Hi, we want a foldable mini camera quadcopter for our spring range. Buyers are teenagers and beginners who fly in the living room or in calm air outdoors and film with their phone, and they break things. It needs a front camera they can set by hand anywhere from level to straight down, a second view straight down, and a warning of obstacles ahead, behind and on both sides. Guards must keep the propellers off walls and come off without tools. An arm that hits a door frame should give way, not snap, yet stay put at full power. After-sales must be able to fit a new arm without soldering.

Folded, with guards off and propellers on, it goes into a case pocket 170 mm square and 65 mm high. We'll print 120 g and ten minutes of flight on the box, from one 3.7 V lithium cell. The battery must swap without tools and charge from the kit's micro-USB lead at 5 V. The kit's handset talks at 2.4 GHz and the phone joins by Wi-Fi.

We plan 200,000 a year, built under contract, and the aircraft has to leave the factory at about 17 dollars, battery included. The maker is an ordinary toy-electronics house: board assembly, stamping, injection moulding with its own toolroom, ultrasonic welding, painting and pad printing, die casting and rubber from nearby firms, plus the usual suppliers of turned and headed parts, springs, brushed and brushless motors, cells, camera modules and connectors.

The designer's answer:

**1. What the brief asks in numbers**

My mass estimate is 130 g with guards, so each rotor carries 32.5 g (0.32 N) in hover. Ten minutes at 3.7 V then sets the drive. The pocket sets the folding, and 17 dollars speaks against a complex motor controller for each rotor.

**2. Large, slow propellers on geared brushed motors**

- A 111 mm disc carrying 0.32 N needs √(0.32 / (2 × 1.2 × 0.0097)) = 3.7 m/s of downwash, or 1.2 W ideal.
- A 55 mm propeller straight on the motor has a quarter of the area and needs twice the power. Hover would rise from an estimated 13.5 W to about 26 W and empty a 3.1 Wh cell in 7 minutes.
- Brushless motors would turn the large propeller directly, but need four three-phase controllers. The cost aim decides for 7 x 20 mm brushed motors, each with one transistor.
- The gears are module 0.3, 12 to 60 teeth, 10.8 mm between centres. Hover needs about 2.7 mN·m at 6,400 rpm, so the motor gives 2.7 / (5 × 0.92) = 0.59 mN·m at about 1 A.
- At 1.4 A, full throttle, the rotor gets (1.4 − 0.12) × 0.7 × 5 × 0.92 = 4.1 mN·m. A 2 A limit in the controller caps it at 6, and a blocked rotor is cut off after 0.2 s.

The motor stands beside the rotor shaft, pinion down. Its socket reaches 29.1 mm above the floor, so a tall hub lifts the blades over it. The 1.5 mm steel shaft runs in two bronze bushes, 11.7 mm apart between centres. Lift passes from the gear's hub through a nylon washer into the lower bush.

**3. Arms that fold into a waist**

A fixed frame with these propellers measures about 248 x 251 mm over their discs and misses the pocket however the blades are turned. So the body is an hourglass with four shoulders, and 33 mm arms turn 125° into the waist, front arms rearward and rear arms forward. The hinges on each side are 102.5 mm apart lengthwise, which leaves 36.5 mm between the folded pods' centres.

Two 111 mm propellers can't lie in line there, so they are turned aslant. They, not the body, set the folded width of 153 mm.

**4. An arm that holds, but lets go**

A tightened friction hinge would loosen with use and wouldn't press the arm on its stop. Instead an acetal leaf in each shoulder drops its nose into a notch in the arm's eye and presses the arm on a hard stop. I estimate 25 mN·m of preload against the rotor's 6 mN·m, and release at 100 mN·m, which is 3 N at the pod.

The eye turns on a 5.2 mm moulded post, and the screw through that post also closes the shells. Each arm has both notches, and the leaf works either way up, so one arm moulding and one leaf moulding serve all corners.

**5. Guards for walls**

The rim stands at least 10.8 mm outside the blade tips, and two barbed prongs snap into the pod. The prongs differ in height, so the guard can't go on upside down. The rim lies below the blades. In near-level flight it meets a wall first, but it doesn't stop a finger or a shelf edge at blade height. So it must rise to that height and close round the disc's whole outer side; this adds weight and may shade the LEDs. The disc stays open above and below, so the manual warns against reaching in.

**6. Seeing four ways with one receiver**

Four distance modules would each cost a sensor and a connection. Four infrared LEDs fired in turn and one receiver looking up through the roof are meant to do the job with cheap parts. They sit in a cube on a plinth with the LED axes at 46.4 mm, 5.2 mm above the propeller hubs, so the blades cut less of the spreading beams. A light well round the receiver shuts out direct light. The controller knows a side only by which LED is lit, so the screw pairs are offset and the cube fits one way round.

**7. Cameras**

The front head turns on two side pins. A squeezed O-ring on each holds the angle without a spring or a nut. The nose trim stops it level, and the pocket's rear wall stops it straight down. The second camera sits in the belly.

**8. Battery and wiring**

An 850 mAh pouch cell, its protection board and a micro-USB charging board share a cartridge that slides in from the tail. A tongue moulded in its floor latches it.

Motor leads run in the hollow underside of the arm and pass the hinge with slack. At the flight board, motors have two-pole plugs, lamps three, the cube four and the video board five. A plug is too wide for the next smaller socket, which prevents the harmful swaps between kinds of load. Motor plugs can still change places among themselves, so each aircraft needs a short hover test. The 2.4 GHz radio is on the flight board, and a bought module handles Wi-Fi video.

**9. How the pieces are made**

At 200,000 a year, and 800,000 of most arm parts, moulding is the cheapest way to put bearing seats, latches and hinges into the parts themselves. There are 22 different mouldings.

- **ABS**, walls 1.1 to 1.2 mm: shells, bay roof, arms, pod covers, camera head, cube and battery case. Walls are drafted, and openings lie on the parting or along the mould's draw to save slides. The arm needs one slide, for the guard's slots. The nose trim is sprayed silver.
- **PP**: propellers and guards, which must bend in a crash.
- **Acetal**: main gear, propeller sleeve and detent leaf. **PA6**: pinion, an unlike plastic that runs dry against acetal.
- **Clear polycarbonate**: tail lens.
- **Stainless steel 420 wire**: rotor shaft, necked, knurled, hardened and ground.
- **FR4**: a four-layer flight board and a two-layer infrared board.
- **Bought**: motors, bushes, washers, O-rings, cell, charging board, camera modules, Wi-Fi board, LEDs, receiver, switch, connectors and 35 tapping screws.

**10. Order of assembly**

1. Press the pinion on the motor, the gear on the shaft and the bushes into the arm. Insert motor and shaft, press on the sleeve, close the pod.
2. Build the camera head, cube and battery.
3. Put the belly camera, video board, camera head and nose trim in the bottom shell.
4. Set the arms on their posts and push in the leaves.
5. Fit the flight board and bay roof, then plug in the leads. Add the tail lens.
6. Screw the cube to the top shell, fit the shell, and close it with eight screws from below.
7. Add propellers, guards and battery.

For service, those eight screws free the top shell. The cube's ribbon has a loop so the shell can be lifted and unplugged. A worn motor or gear is replaced with its whole arm, which unplugs.

**11. Check against the brief**

- **Folded size 170 x 170 x 65 mm:** met, 141 x 153 x 55 mm, once the propellers are turned aslant.
- **120 g:** missed, by about 10 g. The shells, cube and battery case must lose this and the guards' extra weight through thinner walls; how thin has to be worked out and drop-tested.
- **Ten minutes on one 3.7 V cell:** to be tested. 3.1 Wh / 13.5 W is 14 minutes to empty, or 11 on 80% of the charge.
- **Calm air only:** to be tested. Full thrust is estimated at 4 × 43 = 172 g at 3.7 V, only 1.3 times the weight, and it falls as the cell empties. The reserve at the end of a flight has to be worked out before release; if it is short, the motor or the gearing must change.
- **Arm holds at full power and gives in a knock:** holding is to be tested, and giving way is partly missed. Front arms fold only rearward and rear arms only forward. A blow from above, or on a rear arm in forward flight, doesn't fold the arm, and one from the side hardly does. So the open stop must sit on a spring, preloaded well above the leaf's push: hard in flight, it yields to a blow and ends the swing before two propellers meet. The arm's root must survive the remaining blows in drop tests. In the folding direction, with a guard on, about 1 N across the rim, 101 mm from the hinge, is enough to fold the arm, and in flight that means a fall. So the leaf must get stiffer, to a release load found in wall-bump tests and still safe for the arm. Even on a full cell, with 4 × 47 = 188 g, full thrust holds the height only up to arccos(130 / 188) = 46° of tilt, so past 60° the controller must take it for a fall and stop all four motors. It has no such cut-off yet.
- **Guards keep propellers off walls, no tools:** removal by hand is met, with an estimated pull of 13 N, and so is the gap in level flight, 10.8 mm at the least. Tilted toward a wall it is missed: along an arm the rim's outer edge stands 13.4 mm outside the tips but about 16 mm below them, so past about 40° the blades touch first. The higher rim must cure this too. Whether the rim's flex closes the gap in a hard bump is to be tested. They must come off before folding. Cover against a finger or a shelf edge at blade height is missed: the spokes that hold a higher, longer rim off the blades, and their weight, have to be worked out.
- **Front camera level to straight down, second view down:** met, 0 to 90°. The O-rings' hold is to be tested.
- **Obstacle warning on four sides:** provided, range to be tested.
- **Battery swap and 5 V micro-USB charging:** met. A finger frees the latch with an estimated 4.8 N, and the charging board takes 5 V at 0.6 A.
- **2.4 GHz and Wi-Fi:** provided, range to be tested.
- **New arm without soldering:** met. Eight screws and the cube's plug free the top shell, the arm has one two-pole plug, and the propeller changes over with its own screw. After-sales needs four kinds of arm, one for each corner: the motors are handed, with white and black leads for propeller A, red and blue for B, and the rear arms' leads are longer.
- **200,000 a year:** the processes suit it.
- **17 dollars:** not costed; parts and labour have to be priced before release. Brushed motors, one shared receiver, and common arms and leaves serve it.

**12. Open points**

The model that follows doesn't have these changes yet, and each of them holds up its release: guard rim, stiffer leaf, sprung stop, thinner walls and the motors' cut-off on tilt.

design.py (build123d, millimetres) builds the pieces and their assembly, and ends with product, the parts list, where each made piece names the folder of its shop programs. Its other words: bodies: what moves as one, the first standing still; joins: how the copies of a body hold; joints: a tree, each at 0 in the pose drawn; after: joints that move first; holds_by: the pair that keeps a setting, or hand, or load; flexible: thin and springy; stops: copies that meet at the end of a range; couples: gears, screws, belts and cables; followers: pushed along until they touch; cables: drawn only; order: each copy with the way it comes from, and how far; show: about six seconds of the product at work; comes_out: pulls right out; bends: pressed aside as the other moves; limbs: a latch, tab or flap that bends as part of its piece; yearly: how many are made in a year; spec: the ratings, loads, sizes and flows of such a product; drives: what moves each axis; tools: tool points with their payload; balances: it walks, flies, swims or balances. Part 1 of 3:

FILE: design.py
"""Q8 folding camera quadcopter with an infrared obstacle-sensor cube. The nose points to -y; the aircraft's left is +x."""

import math
from functools import cache

from build123d import *


# ---- mouldings
WALL = 1.2  # body shells
THIN = 1.1  # arms, pods, cube, camera head
DRAFT, RIB_DRAFT = 1.0, 0.6
SEAM_GAP = 0.05

# ---- tapping screws for plastics: 1.7 in the body, 1.4 in pods, hubs, camera, battery and video board
SCREW_D, PILOT, CLEAR, BOSS_D, WELL_D, WELL_BORE = 1.7, 1.35, 1.9, 3.8, 5.4, 3.5
SMALL_D, SMALL_PILOT, SMALL_CLEAR, SMALL_BOSS_D, SMALL_WELL_D, SMALL_WELL_BORE = 1.4, 1.1, 1.6, 3.2, 5, 2.9

# ---- body
BELLY_Z, SEAM_Z = 3.2, 13
FLOOR_Z = BELLY_Z + WALL
BODY_DRAFT, BELLY_R = 2, 2
NOSE_Y, TAIL_Y = -72.6, 63.5
# half the plan at the seam, nose to tail: x, y, corner radius
PLAN = [(10.2, NOSE_Y, 4), (24, -61.8, 3), (27.4, -50, 12), (27.4, -35, 3), (18.2, -20, 3), (18.2, 17.5, 2), (23.2, 25, 3), (21.9, 44, 20), (17.6, 57.6, 6), (8, TAIL_Y, 14)]
# the back, nose to tail: y, half width of the deck, height of its edge, height of its crown
BACK = [(-76, 12, 21, 21.4), (-72, 15, 21.9, 22.5), (-62, 22.6, 23.1, 25), (-50, 22.8, 26.2, 27.7), (-37, 22.6, 28.8, 29.9), (-21, 14.8, 30.3, 31.3),
        (-2, 14.2, 30.8, 31.8), (16, 14.2, 30.3, 31.2), (28, 16.8, 28.8, 30.2), (46, 16, 25.4, 27.5), (58, 13, 23.3, 24.9), (68, 10, 21.4, 22.4)]
FLANK_SLOPE, DECK_BLEND, BACK_SECTIONS = 1.2, 1.5, 37
GILLS, GILL_L, GILL_W, GILL_DEPTH = [-4, 11, 21.5], 6.5, 2, 0.25  # shallow, on the flanks
SPRUE_Y, SPRUE_D, SPRUE_TOP = 2, 2.2, 31.5  # its stub stays under the plinth
REAR_FOOT = [(17.6, 17.8, 0.8), (22.6, 25.2, 0.8), (22.4, 29.6, 0.8), (17.6, 29.6, 0.8)]
FOOT_Z, FOOT_STUD, FOOT_STUD_D = 1.2, (20.2, 24.8), 2.8

# ---- shoulders and folding arms
HINGE_X, FRONT_HINGE_Y, REAR_HINGE_Y = 41, -52, 50.5
FRONT_SWEEP, REAR_SWEEP, FOLD = 33.5, 36, 125
SHOULDER_W, SHOULDER_ROOT, SHOULDER_TIP, SHOULDER_BEVEL, SHOULDER_R = 16, 32, 6.6, 4.6, 3
SHOULDER_LOW, SHOULDER_FLOOR, SHOULDER_TOP = 7.5, 8.8, 19.6
ARM_L, ARM_W, ARM_LOW, ARM_STEP, ARM_STEP_X, ARM_TOP = 33, 8, 8.9, 9.9, 9.5, 16
LIP_Z = ARM_TOP + 0.15
EYE_R, POST_D, POST_TOP, POST_PLAY = 5, 5.2, 12.9, 0.2
# the detent: a leaf in each shoulder, whose nose drops into a notch in the arm's eye and presses the arm against its stop, open or folded.
# With the post's play taken up it stays bent 0.45 and presses with 25 mN m, against the 6 of a motor at its current limit.
# At 1.1 of lift (1.1% strain) and a friction of 0.3 it lets the open arm go at 100 mN m, 3 N at the pod, and the folded arm at 85
LEAF_L, LEAF_TAIL, LEAF_T, LEAF_H, LEAF_HOOK, LEAF_NOSE, LEAF_ANGLE = 12.5, 7, 1.6, 7, 3.4, 1.3, 238
OPEN_FLANK, FOLDED_FLANK, LEAF_LEAD_IN = 68, 30, 0.8
NOTCH_ANGLE, NOTCH_W, NOTCH_DEPTH, NOTCH_FLARE = 115, 1.6, 1, 15
# name, side (+1 left), end (+1 rear)
CORNERS = [("front left", 1, -1), ("front right", -1, -1), ("rear left", 1, 1), ("rear right", -1, 1)]

# ---- pods
POD_R, POD_TAIL, POD_LOW, POD_SEAM, POD_TOP = 11.1, 16.2, 1.5, 4.4, 17.2
POD = [(0, 0, POD_R), (5 - POD_TAIL, 3.2, 5), (5 - POD_TAIL, -3.2, 5)]  # the circles that its outline runs round
TOWER_D, TOWER_LOW, TOWER_TOP = 6.3, 7.4, 20.9
POD_SCREW_X, POD_BOSS_TOP, BEAM_END = -POD_TAIL - 1.7, 10.2, ARM_L - POD_TAIL + 0.7
POD_BOSS_WEB = 2.6  # ties the screw's boss to the drum
POD_WELL = (-10.6, 5.6)  # the cover's second screw
LUG_W, LUG_X, LUG_LOW, POD_RIB, POD_RIB_TOP = 2.6, 12.6, 2.4, 0.4, 11.4  # on the outer end: the cover's lug, and the rib above it
CAGE_WINDOW, CAGE_WINDOW_H = 3.4, 7
SOCKET_WINDOW, COVER_VENT = 3.8, (5.6, 7.8, 60, 120)  # the propeller's wash passes the deck, the bared can and the cover: 45 K/W, 65 C in hover

# ---- rotor drive
MODULE, PINION_TEETH, GEAR_TEETH, SHIFT, BACKLASH = 0.3, 12, 60, 0.3, 0.1
CENTRES = MODULE * (PINION_TEETH + GEAR_TEETH) / 2
MOTOR_D, MOTOR_L, MOTOR_SHAFT, MOTOR_STUB, MOTOR_Z = 7, 20, 1, 5, 8
SOCKET_D, SOCKET_TOP = 9.6, MOTOR_Z + MOTOR_L + THIN
GEAR_Z, GEAR_FACE, GEAR_HUB_TOP, PINION_Z, PINION_FACE = 3.3, 1.9, 6.95, 3, 2.8
SHAFT_D, SHAFT_LOW, SHAFT_TOP, SHAFT_CHAMFER = 1.5, GEAR_Z, 29.8, 0.2
NECK_D, NECK_LOW = 1.4, 23.5  # with its knurl, the shaft's upper end still passes the bushes
BUSH_D, BUSH_L, WASHER_T = 4, 2, 0.25
PRESS, MOTOR_CRUSH, BUSH_CRUSH = 0.03, 0.1, 0.06  # on the diameter: of a shaft in its hub, before the knurl; of can and bush between their crush ribs
MOTOR_RIB, BUSH_RIB = 0.8, 0.44  # the ribs' widths
SLEEVE_D, SLEEVE_LOW, COLLAR_D, COLLAR_LOW, COLLAR_TOP, SLEEVE_TOP = 3.6, 21.2, 4.8, 23.5, 26.8, 37.3
FLAT_LOW, FLAT_Y = 32.5, 1.45

# ---- propellers
HUB_LOW, HUB_HEAD, HUB_TOP, HUB_D, HUB_HEAD_D = 26.9, 38.6, 41.2, 5.4, 7
# root to tip: radius, leading edge ahead and high, trailing edge behind and high, thickness
BLADE = [(2, 1.9, 40.1, 1.9, 39.6, 1.5), (5, 4.3, 40.5, 5, 38.4, 1.6), (9, 5.7, 40.5, 7.4, 35.9, 1.6), (15, 7, 40.5, 9.9, 33, 1.5), (20, 7.3, 40.5, 9.6, 32.7, 1.4),
         (35, 6.3, 40.6, 6.9, 36.1, 1.2), (52, 4.9, 40.9, 3.2, 39.4, 1), (54.5, 3.8, 40.8, 2, 39.8, 1), (55.5, 2.4, 40.6, 0.6, 40.1, 0.9)]
BLADE_LAND, CAMBER = 0.6, 0.05
PROP_ANGLES, PACKED_ANGLES = [78.5, 137.5, 134.5, 51.5], [120, 60, 126, 54]  # at rest and for packing, from +x

# ---- guards
GUARD_Z, SPOKE_ANGLE, BRACKET_ANGLE, BRACKET_R, BRACKET_T, BRACKET_H = 13.7, 33, 46, 11.05, 1.8, 3.4
# from the middle to a tip: angle, radius, height, width, depth
RIM = [(0, 67.8, 24.8, 2.2, 2.6), (12, 67.5, 22.9, 2.2, 2.6), (24, 68, 19.3, 2.2, 2.6), (33, 69.2, 18.6, 2.3, 2.6), (42, 73, 20.2, 2.2, 2.7), (51.5, 78, 28.8, 1.8, 2.4)]
# from the bracket to the rim: radius, height, width, depth
SPOKE = [(12, GUARD_Z, 3.4, 2.9), (30, GUARD_Z, 3.1, 3.2), (45, 13.9, 2.8, 3.1), (54, 14.9, 2.5, 2.8), (62, 16.6, 2.3, 2.4), (69.2, 18.6, 2.1, 2)]
# two barbed prongs snap into the pod; they and the bracket between them give, so the guard goes on with 4 N and comes off with 13
PRONG_Y, PRONG_T, PRONG_END, BARB_X, BARB_H = 5, 2, 2, 3.9, 0.4
PRONG_H = {1: 3.2, -1: 2.4}  # by side: upside down, the tall prong doesn't enter the low slot

# ---- sensor cube
CUBE_Y, CUBE_W, CUBE_L, CUBE_LOW, CUBE_SEAM, CUBE_TOP = -2.4, 22.6, 30, 38.8, 46.4, 53.6
PLINTH_W, PLINTH_L, PLINTH_LOW, PLINTH_NECK, PLINTH_FLARE = 21.4, 29.2, 30.3, 33.6, 0.9
CUBE_TOP_R, CUBE_LOW_R, PLINTH_TOP_R, RECEIVER_D = 4, 3, 0.7, 4.2
CUBE_HOLE_D, CUBE_SINK_D, CUBE_SINK = 3.2, 5.2, 0.5
RECEIVER_W, LIGHT_WELL = 6, 6.4  # the well runs from the cap's roof down onto the board, and shuts the emitters' light out
# the rear screw of each pair stands nearer the middle, so the board fits the cube, and the cube the shell, only with the front emitter forward
CUBE_SCREWS, PLINTH_SCREWS = [(5.7, -9.3), (-5.7, 7.3)], [(-5.2, -9), (5.2, 6)]
CUBE_WINDOW = (-3.8, 3.8, -7.2, -2.4, 1)
IR_BOARD_W, IR_BOARD_L, IR_BOARD_Z, BOARD_T = 19, 26.4, 43.4, 0.8
EMITTER_BACK, EMITTER_BEND, EMITTER_PITCH, IR_SOCKET = 6.5, 1, 2.54, (0, 4)
RECEIVER_LEGS, LEG_HOLE = [(-2.54, -1.8), (0, -1.8), (2.54, -1.8)], 0.9

# ---- nose
HEAD_Y, HEAD_Z, HEAD_W, HEAD_R, HEAD_FACE, HEAD_SNOUT = -66, 10, 22.8, 6.3, 4.6, 6.4
RING_W, RING_H = 15.4, 11.2
TRIM_LOW, TRIM_TOP, TRIM_STEP_X, TRIM_END_Y = HEAD_Z + HEAD_R + 0.02, 20.4, 16.2, -61
EYE_X, EYE_Z, LAMP_Y, LAMP_BORE = 19.8, 16.7, -60.3, 3.06
CHEEK_X, CHEEK_END, CHEEK_Y, POCKET_Y = 11.55, 15.2, -70.7, -59.4
CHIN_RISE, CHIN_RUN = 2.6, 4.4
CHIN_PLAN = [(13, CHEEK_Y + 0.3, 4), *PLAN[1:]]  # the bottom shell ends behind the brow
PIVOT_D, PIVOT_END, PIVOT_PLAY, HEAD_SCREW_X = 3.6, 13.7, 0.2, 7.2
ORING_BORE, ORING_CORD, ORING_GAP = 3.5, 1, 0.8  # squeezed 20% between head and cheek, one on each pivot holds the tilt
ORING_SEAT, RIBBON_Y = HEAD_W / 2 + ORING_GAP, 1.2
CAMERA_W, CAMERA_T, BARREL_D, BARREL_L = 8, 3, 5.2, 3.5
CAMERA_RIB_X, CAMERA_RIB_H, CAMERA_PLAY = 3.3, 2.2, 0.06  # four ribs clock each module to half a degree
BELLY_CAMERA_Y, BELLY_CAMERA_Z = -52.3, 6.3
BUTTON_Y, BUTTON_R, BUTTON_SLOT, BUTTON_NECK = -40.7, 4.3, 0.7, 38
BUTTON_PIN_Y, BUTTON_PLAY = -43.9, 0.2

# ---- inside the body
BAY_X, BAY_FRONT, BAY_TOP, ROOF_T = 13.95, -8, 16.3, 1.1
BOARD_W, BOARD_L, BOARD_Y, BOARD_Z = 32, 44, -31, BAY_TOP - BOARD_T
BOARD_HOLE_X, BOARD_HOLE_Y = 13, 18.8
BOARD_HOLES = [(s * BOARD_HOLE_X, t * BOARD_HOLE_Y) for t in (-1, 1) for s in (1, -1)]
# sockets on the flight board: x, y, turn (at 0 the wires leave toward the nose), poles
SOCKETS = {"front left": (12.7, -5, 90, 2), "front right": (-12.7, -5, -90, 2), "rear left": (7, 18.7, 180, 2), "rear right": (-7, 18.7, 180, 2),
           "left lamp": (6.5, -18.9, 0, 3), "right lamp": (-6.5, -18.9, 0, 3), "tail lamp": (0, 11.5, 180, 3), "video": (12.7, -12.1, 90, 5), "cube": (0, 4.5, 180, 4)}
LAMP_POLE_X = 1.2  # a lamp's leads take the outer poles of a three-pole plug, which is too wide for a motor's socket
SWITCH_AT, SWITCH_H, SWITCH_TRAVEL, BAROMETER_AT, AERIAL_AT = (0, -12.4), 7, 0.25, (-12, -11.7), (-14.3, 6)
POWER_PIN_X, POWER_PIN_Y, POWER_PIN_D = 2, 18.5, 1.2
NOSE_WELL, TAIL_WELL = (20.6, -48), (16.8, 36)
VIDEO_W, VIDEO_L, VIDEO_Y, VIDEO_Z, VIDEO_HOLES, VIDEO_SOCKET = 20, 28, -30, 8.6, [(7.5, 11.5), (-7.5, -11.5)], (7.2, -6)
BELLY_RIBBON_Y, NOSE_RIBBON_Y = -13.5, -5  # the mouths of the cameras' sockets, both on top of the video board
VENT_ROWS, VENT_PITCH = 5, 3.4
TAIL_LAMP_W, TAIL_LAMP_TOP, TAIL_LAMP_Z, TAIL_LAMP_Y, TAIL_FLANGE_Y = 11, 20.5, 20.1, 56.3, 60.4

# ---- battery cartridge
PACK_W, PACK_LOW, PACK_SEAM, PACK_TOP, PACK_WALL = 27.5, FLOOR_Z + 0.1, 11.2, BAY_TOP - 0.2, 1.1
# the cartridge stands out of the tail: its flanks are free for 7 and ribbed to pinch, and a lip below, which the finger on the latch hooks, shields the latch's pad
PACK_END, GRIP_RIBS, GRIP_RIB = 67, [61.2, 63.2], 0.9
GRIP_W, GRIP_T, GRIP_LOW, GRIP_R = 20, 1.3, 0.8, 2.5
PACK = [(-PACK_W / 2, BAY_FRONT, 1.5), (PACK_W / 2, BAY_FRONT, 1.5), (PACK_W / 2, PACK_END, 3), (-PACK_W / 2, PACK_END, 3)]
VENT_HOLE_D, VENT_COLUMNS, VENT_HOLE_ROWS, LABEL = 1.7, [5 * k for k in range(-2, 3)], [4.1 * k - 1 for k in range(14)], (-8, 8, 18.5, 45.5, 1.5)
CELL_W, CELL_L, CELL_T, CELL_Y, TAPE_T = 24, 46, 8, 2, 0.5  # the pouch
PROTECTOR_W, PROTECTOR_L, PROTECTOR_TOP = 21, 2, 4.2  # its taped protection board, at the front end
LATCH_W, LATCH_T, LATCH_ROOT, LATCH_TIP, CATCH_Y, CATCH_H, CATCH_PLAY = 10.6, 1.35, 45.5, 62.8, 57.2, 0.9, 0.35
PAD_W, PAD_LOW = 8, BELLY_Z - 1.5  # pressed in 1.3 with 4.8 N (1% strain), the pad has freed the catch
CHARGER_W, CHARGER_L, CHARGER_Y, CHARGER_Z, CHARGER_SOCKET_Y = 24, 10, PACK_END - 7, 9.1, -2.4
CHARGER_VENTS = [56, 58.5, 61]
PACK_SCREW_X, PACK_SCREW_Y = 9.4, -3.4  # one screw is in front, and two behind clamp the charging board
PACK_SCREWS = [(PACK_SCREW_X, PACK_SCREW_Y), (PACK_SCREW_X, CHARGER_Y), (-PACK_SCREW_X, CHARGER_Y)]


# ---------------------------------------------------------------- shapes that many pieces share

def slope(degrees):
    return math.tan(math.radians(degrees))


def polar(radius, degrees, z=0.0):
    return Vector(radius * math.cos(math.radians(degrees)), radius * math.sin(math.radians(degrees)), z)


def outline(corners, z, inset=0.0):
    """A closed outline at height z through corners (x, y, radius), set in by inset."""
    points = [Vector(c[0], c[1], z) for c in corners]
    hand = math.copysign(1, sum(a.cross(b).Z for a, b in zip(points, points[1:] + points[:1])))
    runs = []
    for k, corner in enumerate(corners):
        come, go = (points[k] - points[k - 1]).normalized(), (points[(k + 1) % len(points)] - points[k]).normalized()
        turn = math.atan2(come.cross(go).Z, come.dot(go))
        at = points[k] + Vector(-(come + go).Y, (come + go).X) * (hand * inset / (1 + come.dot(go)))
        if len(corner) < 3 or not corner[2]:
            runs.append([at])
            continue
        radius = max(corner[2] - inset * math.copysign(1, turn * hand), 0.3)
        leg = radius * math.tan(abs(turn) / 2)
        runs.append([at - come * leg, at + (go - come).normalized() * (radius / math.cos(turn / 2) - radius), at + go * leg])
    edges = []
    for run, following in zip(runs, runs[1:] + runs[:1]):
        if len(run) > 1:
            edges.append(Edge.make_three_point_arc(*run))
        edges.append(Edge.make_line(run[-1], following[0]))
    return Wire(edges)


def stack(corners, levels):
    """A straight loft through one outline at levels (z, inset)."""
    return Solid.make_loft([outline(corners, z, inset) for z, inset in levels], ruled=True)


def prism(corners, z0, z1, inset=0.0, draft=DRAFT):
    """An outline at z0, narrowing toward z1."""
    return stack(corners, [(z0, inset), (z1, inset + abs(z1 - z0) * slope(draft))])


def rect(x0, x1, y0, y1, radius=0):
    return [(x0, y0, radius), (x1, y0, radius), (x1, y1, radius), (x0, y1, radius)]


def centred(width, length, radius=0):
    return rect(-width / 2, width / 2, -length / 2, length / 2, radius)


def rib(x0, x1, y0, y1, z0, z1, draft=RIB_DRAFT):
    """A rib with its root at z0."""
    return prism(rect(x0, x1, y0, y1), z0, z1, draft=draft)


def block(x0, x1, y0, y1, z0, z1):
    return Solid.make_box(abs(x1 - x0), abs(y1 - y0), abs(z1 - z0), Plane((min(x0, x1), min(y0, y1), min(z0, z1))))


def pin(x, y, d, z0, z1, draft=RIB_DRAFT):
    """A boss or a cored hole, d across at z0 and narrowing toward z1."""
    plane = Plane((x, y, z0), x_dir=(0.6, 0.8, 0), z_dir=(0, 0, math.copysign(1, z1 - z0)))
    if not draft:
        return Solid.make_cylinder(d / 2, abs(z1 - z0), plane)
    return Solid.make_cone(d / 2, d / 2 - abs(z1 - z0) * slope(draft), abs(z1 - z0), plane)


def rod(start, way, d, length):
    return Solid.make_cylinder(d / 2, length, Plane(start, z_dir=way))


def turned(profile, x=0.0, y=0.0):
    """A body of revolution about an upright axis, from (radius, z)."""
    face = Face(Wire.make_polygon([(0.6 * r, 0.8 * r, z) for r, z in profile]))
    return Pos(x, y) * Solid.revolve(face, 360, Axis.Z)


def rounded(solid, radius, top):
    """The solid with the edges of its top or bottom face rounded."""
    return solid.fillet(radius, solid.faces().sort_by(Axis.Z)[-1 if top else 0].edges())


def both(*solids):
    """Each solid and its twin on the right side."""
    return [s for solid in solids for s in (solid, solid.mirror(Plane.YZ))]


def whole(half):
    return half + [(-x, y, r) for x, y, r in reversed(half)]


def eased(rows, stations):
    """Rows at the given stations, on curves through the given rows that never overshoot them."""
    rates = [[(v - u) / (b[0] - a[0]) for u, v in zip(a, b)] for a, b in zip(rows, rows[1:])]
    slopes = [rates[0], *([2 * p * q / (p + q) if p * q > 0 else 0 for p, q in zip(a, b)] for a, b in zip(rates, rates[1:])), rates[-1]]
    out = []
    for s in stations:
        k = max(0, min(len(rows) - 2, sum(row[0] <= s for row in rows) - 1))
        h = rows[k + 1][0] - rows[k][0]
        t = (s - rows[k][0]) / h
        out.append([(1 + 2 * t) * (1 - t) ** 2 * a + t * (1 - t) ** 2 * h * p + t * t * (3 - 2 * t) * b + t * t * (t - 1) * h * q for a, b, p, q in zip(rows[k], rows[k + 1], slopes[k], slopes[k + 1])])
    return out


def spaced(first, last, count):
    return [first + (last - first) * k / (count - 1) for k in range(count)]


def heading(side, end):
    """The way an open arm points, in degrees from +x."""
    sweep = REAR_SWEEP if end > 0 else -FRONT_SWEEP
    return sweep if side > 0 else 180 - sweep


def hinge(side, end):
    """An arm's frame: the origin under its hinge, x along the open arm."""
    return Pos(side * HINGE_X, REAR_HINGE_Y if end > 0 else FRONT_HINGE_Y) * Rot(0, 0, heading(side, end))


def at_shoulders(*solids):
    """Solids drawn for an arm that folds toward +y, at all four shoulders."""
    return [hinge(side, end) * (solid if side * end < 0 else solid.mirror(Plane.XZ)) for _, side, end in CORNERS for solid in solids]


# ---------------------------------------------------------------- outer bodies, and the rooms in them at a given wall

SHOULDER_SIDE = [(SHOULDER_TIP, SHOULDER_W / 2 - SHOULDER_BEVEL, SHOULDER_R), (SHOULDER_TIP - SHOULDER_BEVEL, SHOULDER_W / 2, SHOULDER_R), (-SHOULDER_ROOT, SHOULDER_W / 2, 0)]
SHOULDER = [(x, -y, r) for x, y, r in reversed(SHOULDER_SIDE)] + SHOULDER_SIDE


def back(wall):
    """The crowned deck with its blended flanks."""
    sections = []
    for y, half, edge, crown in eased(BACK, spaced(BACK[0][0], BACK[-1][0], BACK_SECTIONS)):
        half, edge, crown = half - wall / 2, edge - wall, crown - wall
        corner, down = Vector(half, y, edge), Vector(1, 0, -FLANK_SLOPE)
        inward = Vector(-half, 0, 2 * (crown - edge)).normalized()
        deck, flank, foot = corner + inward * DECK_BLEND, corner + down.normalized() * DECK_BLEND, corner + down * ((edge - 5) / FLANK_SLOPE)
        twin = lambda p: Vector(-p.X, p.Y, p.Z)
        sections.append(Wire([
            Edge.make_line(foot, flank), Edge.make_bezier(flank, corner, deck), Edge.make_bezier(deck, Vector(0, y, 2 * crown - edge), twin(deck)),
            Edge.make_bezier(twin(deck), twin(corner), twin(flank)), Edge.make_line(twin(flank), twin(foot)), Edge.make_line(twin(foot), foot)]))
    return Solid.make_loft(sections)


@cache
def upper_body(wall=0.0):
    low = SEAM_Z - bool(wall)
    inset = wall - bool(wall) * slope(BODY_DRAFT)
    hull = prism(whole(PLAN), low, 34, inset, BODY_DRAFT) & back(wall)
    shoulder = rounded(prism(SHOULDER, low, SHOULDER_TOP - wall, inset, BODY_DRAFT), 1.9 - wall, top=True)
    seat = Pos(0, CUBE_Y) * prism(centred(PLINTH_W + 0.2, PLINTH_L + 0.2, 2), PLINTH_LOW - wall, 36, -wall, -2)
    return hull.solid().cut(seat).fuse(*at_shoulders(shoulder)).solid()


def under_chin(wall=0.0):
    """The belly slopes up toward the camera."""
    tilt = math.degrees(math.atan2(CHIN_RISE, CHIN_RUN))
    return Pos(0, CHEEK_Y + CHIN_RUN, BELLY_Z) * Rot(-tilt, 0, 0) * block(-30, 30, -12, 4, -8, wall)


@cache
def lower_body(wall=0.0):
    high = SEAM_Z + 4 * bool(wall)
    inset = wall - (high - SEAM_Z) * slope(BODY_DRAFT)
    tub = rounded(prism(whole(CHIN_PLAN), high, BELLY_Z + wall, inset, BODY_DRAFT), BELLY_R - wall, top=False) - under_chin(wall)
    shoulder = prism(SHOULDER, high, SHOULDER_LOW + (SHOULDER_FLOOR - SHOULDER_LOW) * wall / WALL, inset, BODY_DRAFT)
    foot = prism(REAR_FOOT, FLOOR_Z + 1.3, FOOT_Z + wall, wall, 3)
    return tub.fuse(*at_shoulders(shoulder if wall else rounded(shoulder, 0.5, top=False)), *both(foot)).solid()


def pod_outline(z, inset):
    """The pod's outline: arcs round its three circles, and their tangents."""
    tangents = []
    for (x0, y0, r0), (x1, y1, r1) in zip(POD, POD[1:] + POD[:1]):
        tangents.append(math.degrees(math.atan2(y1 - y0, x1 - x0) - math.acos((r0 - r1) / math.hypot(x1 - x0, y1 - y0))))
    arcs = []
    for k, (x, y, r) in enumerate(POD):
        first, turn = tangents[k - 1], (tangents[k] - tangents[k - 1]) % 360
        arcs.append([Vector(x, y, z) + polar(r - inset, first + turn * t) for t in (0, 0.5, 1)])
    return Wire([e for a, b in zip(arcs, arcs[1:] + arcs[:1]) for e in (Edge.make_three_point_arc(*a), Edge.make_line(a[-1], b[0]))])


def drum(z0, z1, inset=0.0, draft=DRAFT):
    return Solid.make_loft([pod_outline(z0, inset), pod_outline(z1, inset + abs(z1 - z0) * slope(draft))], ruled=True)


BLADE_STATIONS = [2, 3.5, 5, 7, 9, 12, 15, 18, 21, 25, 30, 35, 40, 45, 49, 52, 53.5, 54.7, 55.5]


def blade_lines():
    """At each station: leading edge, crest and trailing edge of the camber line, and the thickness."""
    for r, ahead, high, behind, low, thick in eased(BLADE, BLADE_STATIONS):
        lead, trail = Vector(r, ahead, high), Vector(r, -behind, low)
        yield lead, (lead + trail) / 2 + Vector(0, 0, CAMBER * (ahead + behind)), trail, thick


def curve(first, middle, last):
    return Edge.make_bezier(first, middle * 2 - (first + last) / 2, last)


def blade():
    sections, land = [], Vector(0, 0, BLADE_LAND / 2)
    for lead, crest, trail, thick in blade_lines():
        half = Vector(0, 0, thick / 2)
        sections.append(Wire([curve(lead + land, crest + half, trail + land), Edge.make_line(trail + land, trail - land), curve(trail - land, crest - half, lead - land), Edge.make_line(lead - land, lead + land)]))
    return Solid.make_loft(sections)


def bar_section(centre, across, width, depth):
    """A guard's bar in section: an oval."""
    ring = [centre + across * (u * width) + Vector(0, 0, v * depth) for u, v in ((0.43, 0.26), (0, 0.5), (-0.43, 0.26), (-0.5, 0), (-0.43, -0.26), (0, -0.5), (0.43, -0.26), (0.5, 0), (0.43, 0.26))]
    return Wire([Edge.make_three_point_arc(*ring[k:k + 3]) for k in (0, 2, 4, 6)])


RIM_ROWS = [(-a, *rest) for a, *rest in reversed(RIM[1:])] + RIM


def guard_rim():
    return Solid.make_loft([bar_section(polar(r, a, z), polar(1, a), w, h) for a, r, z, w, h in eased(RIM_ROWS, spaced(-RIM[-1][0], RIM[-1][0], 61))])


def guard_spoke(angle):
    return Solid.make_loft([bar_section(polar(r, angle, z), polar(1, angle + 90), w, h) for r, z, w, h in eased(SPOKE, spaced(SPOKE[0][0], SPOKE[-1][0], 9))])


def cube_half(z1, radius, wall=0.0):
    """Half the cube, from its seam to z1: the long edges are well rounded, the ends' edges lightly."""
    way = math.copysign(1, z1 - CUBE_SEAM)
    body = prism(centred(CUBE_W, CUBE_L), CUBE_SEAM - way * bool(wall), z1 - way * wall, wall, 1.5)
    body = body.fillet(radius - wall, body.faces().sort_by(Axis.Z)[-1 if way > 0 else 0].edges().filter_by(Axis.Y))
    if wall:
        return body
    ends = body.faces().sort_by(Axis.Y)
    return body.fillet(1.2, [e for face in (ends[0], ends[-1]) for e in face.edges() if abs(e.center().Z - CUBE_SEAM) > 0.1])


def plinth_body(wall=0.0):
    return stack(centred(PLINTH_W, PLINTH_L, 2 + wall), [(PLINTH_LOW - bool(wall), wall), (PLINTH_LOW + 1.4, wall + 0.05), (PLINTH_NECK, wall + PLINTH_FLARE), (CUBE_LOW - wall, wall + PLINTH_FLARE + 0.1)])


def oval(width, height, z0, z1):
    return Solid.extrude(Face(Wire([Edge.make_ellipse(width / 2, height / 2, Plane.XY.offset(z0))])), (0, 0, z1 - z0))


# ---------------------------------------------------------------- openings and features that mating pieces and their moulds share

def fold_notch(z0, z1):
    """What an arm sweeps at its root; its two faces are the stops."""
    half = ARM_W / 2 + 0.02
    edge = polar(half, FOLD + 90)
    far = edge + polar(13, FOLD)
    return prism([(-2, -half), (13, -half), (13, 13), (far.X, far.Y), (edge.X, edge.Y)], z0, z1, draft=-DRAFT)


LEAF = Rot(0, 0, LEAF_ANGLE + 90) * Pos(-LEAF_L, -EYE_R - 0.05)  # in a shoulder: the origin at the leaf's root, x toward its nose, y toward the eye


def leaf_holder():
    """A buttressed fulcrum behind the leaf and as high as it, which also takes its hook; a rib at its end; and a rest in front of its tail."""
    root, high, low, draft = FLOOR_Z - WALL / 4, SHOULDER_FLOOR + LEAF_H - 0.3, SEAM_Z - 0.1, 0.08
    back_face, end = draft - LEAF_T, -LEAF_TAIL
    return [LEAF * rib(*sides, root, top) for *sides, top in ((end + LEAF_T - draft, draft, back_face - 1.4, back_face, high), (-1.3, draft, -5.5, back_face, high),
                                                              (end - 1.35, end, -LEAF_HOOK, 3, low), (end - 0.5, end + 0.9, -draft, 4, low))]


def camera_ribs(root, seat, reach):
    """Four ribs on two sides of a camera module, which lies on the height seat; their tips lead it in."""
    way, face = math.copysign(1, seat - root), (CAMERA_W + CAMERA_PLAY) / 2
    tip = seat + way * CAMERA_RIB_H
    levels = [(root, face - abs(seat - root) * slope(RIB_DRAFT), 0.55), (tip - way * 0.5, face + (CAMERA_RIB_H - 0.5) * slope(RIB_DRAFT), 0.5), (tip, face + 0.35, 0.49)]
    one = Solid.make_loft([outline(rect(CAMERA_RIB_X - half, CAMERA_RIB_X + half, y, reach + half - 0.55), z) for z, y, half in levels], ruled=True)
    return both(one, one.mirror(Plane.XZ))


def pivot_slot(half, x1):
    """A slot in the cheeks, open upward, from the middle out to x1."""
    with BuildPart(mode=Mode.PRIVATE) as slot:
        with BuildSketch(Plane.YZ):
            with BuildLine():
                Polyline((HEAD_Y + half, HEAD_Z), (HEAD_Y + half + 0.15, 17), (HEAD_Y - half - 0.15, 17), (HEAD_Y - half, HEAD_Z))
                ThreePointArc((HEAD_Y - half, HEAD_Z), (HEAD_Y, HEAD_Z - half), (HEAD_Y + half, HEAD_Z))
            make_face()
        extrude(amount=x1 + 1, both=True)
    return (slot.part & prism(rect(-x1, x1, -80, -50), HEAD_Z - half - 0.1, 17, draft=-RIB_DRAFT)).solid()


def ribbed_seat(d, crush, mouth, end, draft, ribs, width):
    """A seat for a can or bush: its bore is loose, and straight crush ribs with a lead-in grip."""
    way, r, grip = math.copysign(1, end - mouth), d / 2 + 0.1, (d - crush) / 2
    wide = r + abs(end - mouth) * slope(draft)
    bore = turned([(0, mouth - way * 0.1), (wide + 0.15, mouth - way * 0.1), (wide, mouth + way * 0.2), (r, end), (0, end)])
    ridge = Solid.make_loft([outline(rect(x, d, -half, half), z) for x, half, z in ((wide + 0.1, width / 2 - 0.02, mouth), (grip, width / 2, mouth + way * 0.6), (grip, width / 2 + abs(end - mouth) * slope(0.7), end + way * 0.1))], ruled=True)
    return bore.cut(*(Rot(0, 0, 360 * k / ribs) * ridge for k in range(ribs)))


def screw_well(x, y, low, top, bore=WELL_BORE, hole=CLEAR):
    """A counterbore from below and the screw's hole through the web above it."""
    return turned([(0, low - 1), (bore / 2 + (top - low) * slope(RIB_DRAFT), low - 1), (bore / 2, top - WALL), (hole / 2, top - WALL), (hole / 2, top + 0.5), (0, top + 0.5)], x, y)


def pilot_hole(x, y, d, mouth, end):
    """A tapping screw's hole with its lead-in."""
    way, taper = math.copysign(1, end - mouth), abs(end - mouth) * slope(RIB_DRAFT) / 2
    return turned([(0, mouth - way * 0.2), (d / 2 + 0.4, mouth - way * 0.2), (d / 2 + taper, mouth + way * 0.2), (d / 2 - taper, end), (0, end)], x, y)


def bottom_wells():
    return at_shoulders(screw_well(0, 0, SHOULDER_LOW, POST_TOP)) + both(screw_well(*NOSE_WELL, BELLY_Z, BAY_TOP), screw_well(*TAIL_WELL, BELLY_Z, BAY_TOP))


def camera_pocket():
    """Open to the front, above and below; its back steps forward low down, where it stops the head that looks straight down."""
    stop = HEAD_Y + HEAD_R - 0.01
    return prism(rect(-CHEEK_X, CHEEK_X, -80, stop), BELLY_Z - 0.5, 8.4, draft=-0.5).fuse(prism(rect(-CHEEK_X - 0.055, CHEEK_X + 0.055, -80, POCKET_Y), 8.4, 18, draft=-0.5))


def bottom_openings():
    """All that is open upward in the bottom shell's walls."""
    bay = prism(rect(-BAY_X, BAY_X, 50, 70), FLOOR_Z, 18, draft=-0.5)
    return [camera_pocket(), bay, *at_shoulders(fold_notch(SHOULDER_FLOOR, 18))]


def belly_vents():
    return both(*[prism(rect(1.2, 8.4, y - 0.65, y + 0.65, 0.6), FLOOR_Z + 0.2, BELLY_Z - 0.2, draft=-2) for y in (VIDEO_Y + VENT_PITCH * (k - (VENT_ROWS - 1) / 2) for k in range(VENT_ROWS))])


def belly_holes():
    latch = [block(-3.2, 3.2, CATCH_Y - 3.2, CATCH_Y + CATCH_PLAY, BELLY_Z - 0.5, FLOOR_Z + 0.3), block(-PAD_W / 2 - 1, PAD_W / 2 + 1, CATCH_Y + 2.3, TAIL_Y + 2, BELLY_Z - 0.5, FLOOR_Z + 0.3)]
    return belly_vents() + latch + [pin(0, BELLY_CAMERA_Y, BARREL_D + 0.1, 0, BELLY_CAMERA_Z + 0.5, 0)]


def top_openings():
    """All that is open downward in the top shell's walls."""
    trim = prism(rect(-30, 30, -80, TRIM_END_Y), TRIM_TOP, SEAM_Z - 2, draft=-DRAFT)
    bay = prism(rect(-BAY_X - 0.1, BAY_X + 0.1, 50, 70), BAY_TOP, SEAM_Z - 2, draft=-DRAFT)
    lamp = prism(rect(-TAIL_LAMP_W / 2 - 0.05, TAIL_LAMP_W / 2 + 0.05, 58, 70), TAIL_LAMP_TOP + 0.05, SEAM_Z - 2, draft=-DRAFT)
    return [trim, bay, lamp, *at_shoulders(fold_notch(LIP_Z, SEAM_Z - 2))]


def sector(r0, r1, first, last, z0, z1):
    a, b = [[polar(r, t, z0) for t in (first, (first + last) / 2, last)] for r in (r0, r1)]
    return Solid.extrude(Face(Wire([Edge.make_three_point_arc(*a), Edge.make_line(a[2], b[2]), Edge.make_three_point_arc(*b[::-1]), Edge.make_line(b[0], a[0])])), (0, 0, z1 - z0))


def top_holes():
    """The slot round the power button's tab, and the holes under the cube."""
    slot = Pos(0, BUTTON_Y) * sector(BUTTON_R, BUTTON_R + BUTTON_SLOT, 90 + BUTTON_NECK, 450 - BUTTON_NECK, 27, 32)
    low = PLINTH_LOW - WALL - 0.3
    return [slot, Pos(0, CUBE_Y) * prism(rect(*CUBE_WINDOW), low, 33, draft=0), *(pin(x, CUBE_Y + y, CLEAR, low, 33, 0) for x, y in PLINTH_SCREWS)]


def crown_at(y):
    return eased(BACK, [y])[0][3]


def gill(y):
    """A slanted outline on the flank, just under the deck's edge."""
    corners = [(eased(BACK, [y + v])[0][1] + 0.9 + u, y + v, 0.4) for u, v in ((0, 0.6 - GILL_L / 2), (GILL_W, -0.6 - GILL_L / 2), (GILL_W, GILL_L / 2 - 0.6), (0, GILL_L / 2 + 0.6))]
    return prism(corners, 24, 33, draft=0)


# ---------------------------------------------------------------- body

@cache
def make_top_shell():
    inner = upper_body(WALL / 2)
    with BuildPart() as shell:
        add(upper_body())
        add(upper_body(WALL), mode=Mode.SUBTRACT)
        add(top_openings(), mode=Mode.SUBTRACT)
        # at each hinge a screw boss, two ribs that hold the arm's eye down, and one over the detent's leaf
        root = SHOULDER_TOP - WALL / 2
        add(at_shoulders(pin(0, 0, BOSS_D + 0.1, root, POST_TOP), rib(-0.45, 0.45, -SHOULDER_W / 2 + 0.8, -1, root, LIP_Z), rib(-EYE_R, -1, -0.45, 0.45, root, LIP_Z),
                         LEAF * rib(0.5, 1.55, -3, 0, root, SHOULDER_FLOOR + LEAF_H + 0.2)))
        # screw bosses, and the blades that close the camera's pivot slots
        posts = both(pin(*NOSE_WELL, BOSS_D + 0.25, 30, BAY_TOP), pin(*TAIL_WELL, BOSS_D + 0.25, 30, BAY_TOP + ROOF_T),
                     rib(ORING_SEAT - 0.1, ORING_SEAT + 1.25, HEAD_Y - 1.78, HEAD_Y + 1.78, 25, HEAD_Z + (PIVOT_D + PIVOT_PLAY) / 2))
        add([(post & inner).solid() for post in posts])
        # the button's tab is thinned, and its pin reaches down to the switch
        add((pin(0, BUTTON_Y + 1.5, 15, 26, 32, 0) & upper_body(0.9)).solid(), mode=Mode.SUBTRACT)
        add(pin(0, BUTTON_PIN_Y, 2, crown_at(BUTTON_PIN_Y) - 0.5, BAY_TOP + SWITCH_H + BUTTON_PLAY, DRAFT))
        add(top_holes(), mode=Mode.SUBTRACT)
        add(Compound(both(*(gill(y) for y in GILLS))) - back(GILL_DEPTH), mode=Mode.SUBTRACT)
        add(pin(0, SPRUE_Y, SPRUE_D, PLINTH_LOW - WALL / 2, SPRUE_TOP, 2))
        with BuildSketch(Plane.XY.offset(crown_at(BUTTON_Y + BUTTON_R) - 0.25)):  # the stroke of the button's sign
            with Locations((0, BUTTON_Y + BUTTON_R - 0.2)):
                SlotOverall(3.6, 0.7, rotation=90)
        extrude(amount=2, mode=Mode.SUBTRACT)
        add(at_shoulders(pilot_hole(0, 0, PILOT, POST_TOP, SHOULDER_TOP - WALL)), mode=Mode.SUBTRACT)
        add(both(pilot_hole(*NOSE_WELL, PILOT, BAY_TOP, BAY_TOP + 9.2), pilot_hole(*TAIL_WELL, PILOT, BAY_TOP + ROOF_T, BAY_TOP + 9.2)), mode=Mode.SUBTRACT)
    return shell.part


@cache
def make_bottom_shell():
    inner, root = lower_body(WALL / 2), FLOOR_Z - WALL / 4
    cheek_top = TRIM_LOW - SEAM_GAP
    with BuildPart() as shell:
        add(lower_body())
        # the cheeks rise to the trim on both sides of the camera
        add((prism(whole(CHIN_PLAN), SEAM_Z, cheek_top, draft=BODY_DRAFT) & prism(rect(-TRIM_STEP_X + 0.05, TRIM_STEP_X - 0.05, -80, -60), SEAM_Z, 20)).solid())
        add(both(stack([(10, CHEEK_Y), (CHEEK_END, CHEEK_Y, 0.8), (CHEEK_END, -66), (10, -66)], [(BELLY_Z + 0.3, 0.6), (BELLY_Z + 1.3, 0.2), (SEAM_Z, 0), (cheek_top, 0.1)]) - under_chin()))
        add(lower_body(WALL), mode=Mode.SUBTRACT)
        add(both(pin(*FOOT_STUD, FOOT_STUD_D, FOOT_Z + 0.1, 0, 10)))
        # walls of the camera's pocket and of the battery's bay
        walls = [*both(rib(CHEEK_X - 0.5, ORING_SEAT + 1.35, -72, POCKET_Y + 1.2, root, cheek_top), rib(BAY_X, BAY_X + 1.35, BAY_FRONT - 1.2, 55, root, BAY_TOP),
                       rib(BAY_X + 0.1, BAY_X + 1.3, 54, 62, root, SEAM_Z - 0.3), rib(6, BAY_X + 0.6, BAY_FRONT - 1.15, BAY_FRONT, root, PACK_SEAM)),
                 rib(-CHEEK_X - 0.6, CHEEK_X + 0.6, POCKET_Y - 1, POCKET_Y + 1.15, root, HEAD_Z)]
        # ribs across the waist, whose tips locate the top shell
        walls += both(*(part for y in (-2, 12) for part in (rib(BAY_X + 0.5, 18, y - 0.5, y + 0.5, root, SEAM_Z - 0.1), rib(BAY_X + 0.6, 16.92, y - 0.42, y + 0.42, SEAM_Z - 0.2, SEAM_Z + 1.5))))
        # ribs behind the trim's flanges
        walls += both(rib(18.4, 19.7, -66.5, -60.8, root, 10.8), rib(18.52, 19.58, -62.3, -60.95, 10.7, 13))
        walls += at_shoulders(*leaf_holder())
        add([solid for wall in walls for solid in (wall & inner).solids()])
        add(bottom_openings(), mode=Mode.SUBTRACT)
        # slots for the camera's pivots, and seats for their O-rings
        add([pivot_slot((PIVOT_D + PIVOT_PLAY) / 2, PIVOT_END + 0.2), pivot_slot(ORING_BORE / 2 + ORING_CORD + 0.25, ORING_SEAT - 0.03)], mode=Mode.SUBTRACT)
        # hinge posts, screw wells, and posts for the boards and the belly camera
        add(at_shoulders(turned([(0, SHOULDER_FLOOR - 0.5), (POST_D / 2 + 0.02, SHOULDER_FLOOR - 0.5), (POST_D / 2 - 0.02, POST_TOP - 0.3), (POST_D / 2 - 0.3, POST_TOP), (0, POST_TOP)])))
        add(both(pin(*NOSE_WELL, WELL_D + 0.2, root, BAY_TOP), pin(*TAIL_WELL, WELL_D + 0.2, root, BAY_TOP)))
        add([pin(x, BOARD_Y + y, BOSS_D, root, BOARD_Z) for x, y in BOARD_HOLES] + [pin(x, VIDEO_Y + y, SMALL_BOSS_D, root, VIDEO_Z) for x, y in VIDEO_HOLES])
        add([pin(0, BELLY_CAMERA_Y, 7.6, root, BELLY_CAMERA_Z), pin(0, BELLY_CAMERA_Y, 8.4, root, BELLY_Z - 0.7, 15)])
        add([Pos(0, BELLY_CAMERA_Y) * Rot(0, 0, 90) * solid for solid in camera_ribs(root, BELLY_CAMERA_Z, 6.6)])
        add(bottom_wells() + belly_holes(), mode=Mode.SUBTRACT)
        add([pilot_hole(x, BOARD_Y + y, PILOT, BOARD_Z, BOARD_Z - 7) for x, y in BOARD_HOLES] + [pilot_hole(x, VIDEO_Y + y, SMALL_PILOT, VIDEO_Z, FLOOR_Z) for x, y in VIDEO_HOLES], mode=Mode.SUBTRACT)
    return shell.part


def trim_eyes():
    """The two reflector cups."""
    return [Pos(x, 0, EYE_Z) * Rot(-90, 0, 0) * turned([(0, -70), (2.75, -70), (2, -62.8), (0, -62.8)]) for x in (EYE_X, -EYE_X)]


@cache
def make_nose_trim():
    end, top = TRIM_END_Y - 0.2, TRIM_TOP - SEAM_GAP
    band = lambda outer, inner: prism(whole(PLAN), SEAM_Z - 3, 22, outer - 3 * slope(BODY_DRAFT), BODY_DRAFT) - prism(whole(PLAN), SEAM_Z - 4, 23, inner - 4 * slope(BODY_DRAFT), BODY_DRAFT)
    middle = prism(whole(PLAN), SEAM_Z, 22, WALL / 2, BODY_DRAFT)
    with BuildPart() as trim:
        with BuildSketch(Plane.XZ.offset(-end)):  # a brow over the camera, and a panel round each lamp
            Polygon((-30, top), (-30, SEAM_Z + SEAM_GAP), (-TRIM_STEP_X, SEAM_Z + SEAM_GAP), (-TRIM_STEP_X, TRIM_LOW), (TRIM_STEP_X, TRIM_LOW), (TRIM_STEP_X, SEAM_Z + SEAM_GAP), (30, SEAM_Z + SEAM_GAP), (30, top), align=None)
        extrude(amount=15)
        add(band(0, WALL), mode=Mode.INTERSECT)
        with BuildSketch(Plane.YZ):  # a shelf that stops the camera head when it is level
            Polygon((NOSE_Y, TRIM_LOW), (HEAD_Y - 1.85, TRIM_LOW + 0.05), (HEAD_Y - 1.85, TRIM_LOW + THIN), (NOSE_Y, TRIM_LOW + WALL + 0.1), align=None)
        add((extrude(amount=13, both=True, mode=Mode.PRIVATE) & middle).solid())
        # flanges behind the bottom shell's wall
        add([solid for box in both(block(16.9, 21.6, -70, end, 11, 14.4)) for solid in (band(WALL + 0.15, WALL + 1.15) & box).solids()])
        add([solid for box in both(block(16.9, 21.6, -70, end, SEAM_Z + SEAM_GAP, 14.4)) for solid in (band(WALL - 0.3, WALL + 0.4) & box).solids()])
        # lamp holders
        holder = Pos(EYE_X, 0, EYE_Z) * Rot(-90, 0, 0) * turned([(0, -70), (3.5, -70), (2.9, -61.9), (2.55, -61.9), (2.5, LAMP_Y), (0, LAMP_Y)])
        add(both((holder & middle).solid()))
        add(trim_eyes(), mode=Mode.SUBTRACT)
        add(both(rod((EYE_X, -66, EYE_Z), (0, 1, 0), LAMP_BORE, 8)), mode=Mode.SUBTRACT)
    return trim.part


@cache
def make_tail_lens():
    with BuildPart() as lens:
        with BuildSketch(Plane.XZ.offset(-TAIL_FLANGE_Y)):
            with Locations((0, (BAY_TOP + ROOF_T + 0.05 + 21.6) / 2)):
                RectangleRounded(TAIL_LAMP_W + 2.6, 21.6 - BAY_TOP - ROOF_T - 0.05, 0.5)
        extrude(amount=-1.3)
        with BuildSketch(Plane.XZ.offset(-TAIL_FLANGE_Y - 1)):
            with Locations((0, (BAY_TOP + ROOF_T + 0.15 + TAIL_LAMP_TOP) / 2)):
                RectangleRounded(TAIL_LAMP_W, TAIL_LAMP_TOP - BAY_TOP - ROOF_T - 0.15, 0.4)
        extrude(amount=-(TAIL_Y - 0.3 - TAIL_FLANGE_Y - 1))
        add(Pos(0, 0, TAIL_LAMP_Z) * Rot(-90, 0, 0) * pin(0, 0, 5.24, TAIL_FLANGE_Y + 1.2, TAIL_LAMP_Y))
        add(rod((0, TAIL_LAMP_Y, TAIL_LAMP_Z), (0, 1, 0), LAMP_BORE, 4.4), mode=Mode.SUBTRACT)
    return lens.part


@cache
def make_bay_roof():
    edge, ear_y = BAY_X + 1.05, BOARD_Y + BOARD_HOLE_Y
    half = [(10.3, -4, 1), (10.3, ear_y - 2.7, 2), (15.7, ear_y - 2.7, 2), (15.7, -6, 2), (edge, -4, 2), (edge, TAIL_WELL[1] - 2.7, 1), (TAIL_WELL[0] + 2.7, TAIL_WELL[1] - 2.7, 2),
            (TAIL_WELL[0] + 2.7, TAIL_WELL[1] + 2.7, 2), (edge, TAIL_WELL[1] + 2.7, 1), (edge, 55.5, 2), (6.5, TAIL_FLANGE_Y + 1.3, 2)]
    top = BAY_TOP + ROOF_T
    with BuildPart() as roof:
        add(prism(whole(half), BAY_TOP, top))
        with BuildSketch(Plane.XY.offset(BAY_TOP)):  # windows let the battery's heat out
            with Locations((0, 25)), GridLocations(7.4, 15, 2, 3):
                RectangleRounded(4.6, 12, 1.5)
            with Locations(*[(s * x, y) for s in (1, -1) for x, y in ((BOARD_HOLE_X, ear_y), TAIL_WELL)]):
                Circle(CLEAR / 2)
        extrude(amount=ROOF_T, mode=Mode.SUBTRACT)
        # guides that keep the rear motors' leads off the screw bosses, and ribs behind the tail lens
        add(both(*(rib(x, x + THIN, y, y + 5, top - 0.2, top + 2.4) for x in (6.8, 10.5) for y in (3, 16)), rib(4, 4 + THIN, TAIL_FLANGE_Y - 2.5, TAIL_FLANGE_Y - 0.03, top - 0.2, top + 2.8)))
    return roof.part

# ---------------------------------------------------------------- arms

def arm_window():
    """Where the motor's leads drop into the arm, over the pod's screw boss."""
    x = ARM_L + POD_SCREW_X
    return prism(rect(x - 1.75, x + 1.55, -1.75, 1.75, 0.4), POD_BOSS_TOP, ARM_TOP + 0.5, draft=-DRAFT)


def arm_holes():
    """The openings in the pod's deck and the motor's cage, and the slot at the hinge that the leads' plug passes."""
    pod, motor = Pos(ARM_L, 0), Pos(ARM_L - CENTRES, 0)
    low = POD_TOP - THIN - 0.3
    deck = [pod * sector(4.4, 8.8, a, a + 64, low, POD_TOP + 0.5) for a in (63, -127)] + [pod * prism(rect(4.4, 8.8, -1.8, 1.8, 0.8), low, POD_TOP + 0.5, draft=0)]
    cage = [motor * Rot(0, 0, a) * prism(rect(reach, 6, -CAGE_WINDOW / 2, CAGE_WINDOW / 2), SOCKET_TOP - CAGE_WINDOW_H, SOCKET_TOP + 1, draft=-RIB_DRAFT) for a, reach in ((60, 3.1), (180, 1), (300, 3.1))]
    return deck + cage + [motor * pin(0, 0, 4.2, MOTOR_Z + MOTOR_L - 0.3, SOCKET_TOP + 1, 0), prism(rect(3.85, 6.6, -1.85, 1.85, 0.3), ARM_TOP - THIN - 0.3, ARM_TOP + 0.5, draft=0)]


def motor_bore():  # the can is clamped between the socket's rim and the cover's post
    return Pos(ARM_L - CENTRES, 0) * ribbed_seat(MOTOR_D, MOTOR_CRUSH, MOTOR_Z, MOTOR_Z + MOTOR_L, RIB_DRAFT, 3, MOTOR_RIB)


def guard_sockets():
    """Slots for the prongs, with room on the inner side for them to give"""
    across = lambda side, h: rect(side * (PRONG_Y - PRONG_T / 2 - BARB_H - 0.1), side * (PRONG_Y + PRONG_T / 2 + 0.05), GUARD_Z - h / 2 - 0.05, GUARD_Z + h / 2 + 0.05)
    return [Plane.YZ.offset(ARM_L).location * prism(across(side, h), BARB_X - 0.3, POD_R + 3, draft=-RIB_DRAFT) for side, h in PRONG_H.items()]


def detent_notches():
    """One holds the arm open and the other folded; at the mirrored corners they change places"""
    flank = lambda depth: (EYE_R - depth, NOTCH_W / 2 - depth * slope(NOTCH_FLARE))
    (x0, y0), (x1, y1) = flank(NOTCH_DEPTH), flank(-0.5)
    return [Rot(0, 0, angle) * prism([(x0, -y0), (x1, -y1), (x1, y1), (x0, y0)], ARM_LOW - 0.1, ARM_TOP + 0.1, draft=-RIB_DRAFT) for angle in (NOTCH_ANGLE, -NOTCH_ANGLE)]


@cache
def make_detent_leaf():
    """Drawn relaxed. The steep flank holds the arm open, the shallow one folded; turned over, it serves the mirrored corners"""
    land, end = 0.15, -LEAF_TAIL
    tip = LEAF_L + land + LEAF_NOSE
    with BuildPart() as leaf:
        with BuildSketch():
            Polygon((end, 0), (end, -LEAF_HOOK), (end + LEAF_T, -LEAF_HOOK), (end + LEAF_T, -LEAF_T), (LEAF_L - 3, -LEAF_T), (LEAF_L + 0.5, -0.9), (tip, -0.25), (tip, LEAF_NOSE * (1 - slope(FOLDED_FLANK))),
                    (LEAF_L + land, LEAF_NOSE), (LEAF_L - land, LEAF_NOSE), (LEAF_L - land - LEAF_NOSE / slope(OPEN_FLANK), 0), align=None)
        extrude(amount=LEAF_H / 2, both=True)
        with BuildSketch(Plane.YZ):  # the nose's ends lead it in past the eye
            Polygon((LEAF_NOSE - LEAF_LEAD_IN, LEAF_H / 2), (LEAF_NOSE, LEAF_H / 2 - LEAF_LEAD_IN), (LEAF_NOSE, LEAF_H / 2), align=None)
            mirror(about=Plane.XZ)
        extrude(amount=tip, mode=Mode.SUBTRACT)
    return leaf.part


@cache
def make_arm():
    pod, ceiling, deck = Pos(ARM_L, 0), ARM_TOP - THIN, POD_TOP - THIN
    beam = rib(0, BEAM_END, -ARM_W / 2, ARM_W / 2, ARM_LOW, ARM_TOP, DRAFT).fuse(pin(0, 0, 2 * EYE_R, ARM_LOW, ARM_TOP, DRAFT)).solid()
    with BuildPart() as arm:
        add(rounded(beam, 0.5, top=True))
        add(prism(rect(POST_D / 2, BEAM_END + 1, -ARM_W / 2, ARM_W / 2), ARM_LOW - 1, ceiling, THIN), mode=Mode.SUBTRACT)
        add(block(ARM_STEP_X, BEAM_END + 1, -5, 5, ARM_LOW - 1, ARM_STEP), mode=Mode.SUBTRACT)  # the root is deeper than the beam
        add(pod * rounded(drum(POD_SEAM, POD_TOP), 0.9, top=True))
        add(rib(ARM_L - POD_TAIL - 0.3, BEAM_END + 0.2, -ARM_W / 2 + 0.15, ARM_W / 2 - 0.15, ceiling + 0.3, POD_SEAM))  # where the beam meets the drum
        add(pod * pin(POD_SCREW_X, 0, SMALL_BOSS_D, POD_BOSS_TOP, POD_SEAM))
        add(pod * rib(POD_SCREW_X, -POD_TAIL, -POD_BOSS_WEB / 2, POD_BOSS_WEB / 2, POD_BOSS_TOP, POD_SEAM))
        add(pod * rib(POD_R - 0.8, POD_R + POD_RIB, -LUG_W / 2, LUG_W / 2, POD_SEAM, POD_RIB_TOP, DRAFT))
        add(pod * drum(POD_SEAM - 1, deck, THIN - slope(DRAFT)), mode=Mode.SUBTRACT)
        # the shaft's tower and the motor's socket, below and above the deck
        add([pod * pin(0, 0, TOWER_D, deck + 0.3, TOWER_LOW), pod * pin(0, 0, TOWER_D, deck + 0.2, TOWER_TOP),
             pod * pin(-CENTRES, 0, SOCKET_D, deck + 0.3, MOTOR_Z), pod * rounded(pin(-CENTRES, 0, SOCKET_D + 0.1, deck + 0.2, SOCKET_TOP, DRAFT), 1.1, top=True)])
        add([pod * rib(-CENTRES, 0, -0.55, 0.55, deck + 0.3, MOTOR_Z + 0.5), pod * rib(-POD_TAIL + 0.7, -CENTRES, -3.4, 3.4, deck + 0.3, MOTOR_Z + 0.5)])
        x, y = POD_WELL
        add([pod * pin(x, y, SMALL_BOSS_D + 0.2, deck + 0.3, POD_SEAM), pod * rib(x - 1, x + 1, y, y + 2.2, deck + 0.3, POD_SEAM)])
        for side, h in PRONG_H.items():  # tunnels for the guard's prongs
            tunnel = rib(BARB_X, POD_R, side * (PRONG_Y - PRONG_T / 2 - BARB_H - 1.25), side * (PRONG_Y + PRONG_T / 2 + 1.2), deck + 0.3, GUARD_Z - h / 2 - 1.2)
            add(pod * (tunnel & drum(POD_SEAM, POD_TOP, THIN / 2)).solid())
        for angle in (SPOKE_ANGLE, -SPOKE_ANGLE, 138, -138):  # gussets from the tower to the rim
            with BuildSketch(Plane((ARM_L, 0, 0), x_dir=polar(1, angle), z_dir=polar(1, angle - 90))):
                Polygon((2, POD_TOP - 0.3), (9.7, POD_TOP - 0.3), (9.7, POD_TOP + 0.3), (2, TOWER_TOP - 0.9), align=None)
            extrude(amount=0.5, both=True)
        add([arm_window(), motor_bore(), *arm_holes(), *guard_sockets()], mode=Mode.SUBTRACT)
        with Locations(pod * Pos(-CENTRES, 0)), Locations(Rot(0, 0, 45), Rot(0, 0, -45)):  # under the deck two windows bare the can, between its ribs
            add(prism(rect(2, SOCKET_D / 2 + 0.3, -SOCKET_WINDOW / 2, SOCKET_WINDOW / 2), MOTOR_Z - 0.1, deck - 0.2), mode=Mode.SUBTRACT)
        # the bushes stand 0.1 proud of the tower, shut in between its shoulders and the rotor
        add([pod * ribbed_seat(BUSH_D, BUSH_CRUSH, mouth, mouth + way * (BUSH_L - 0.1), 0, 6, BUSH_RIB) for mouth, way in ((TOWER_LOW, 1), (TOWER_TOP, -1))], mode=Mode.SUBTRACT)
        add(pod * pin(0, 0, 2.9, TOWER_LOW + 1, TOWER_TOP - 1), mode=Mode.SUBTRACT)
        bore = (POST_D + POST_PLAY) / 2
        add(turned([(0, ARM_LOW - 0.1), (bore + 0.35, ARM_LOW - 0.1), (bore + 0.02, ARM_LOW + 0.25), (bore - 0.04, ceiling), (BOSS_D / 2 + 0.2, ceiling), (BOSS_D / 2 + 0.2, ARM_TOP + 0.1), (0, ARM_TOP + 0.1)]), mode=Mode.SUBTRACT)
        add([pod * pilot_hole(POD_SCREW_X, 0, SMALL_PILOT, POD_SEAM, POD_SEAM + 4.4), pod * pilot_hole(*POD_WELL, SMALL_PILOT, POD_SEAM, POD_SEAM + 7)], mode=Mode.SUBTRACT)
        add(detent_notches(), mode=Mode.SUBTRACT)
    return arm.part


def pod_well():
    return screw_well(*POD_WELL, POD_LOW, POD_SEAM, SMALL_WELL_BORE, SMALL_CLEAR)
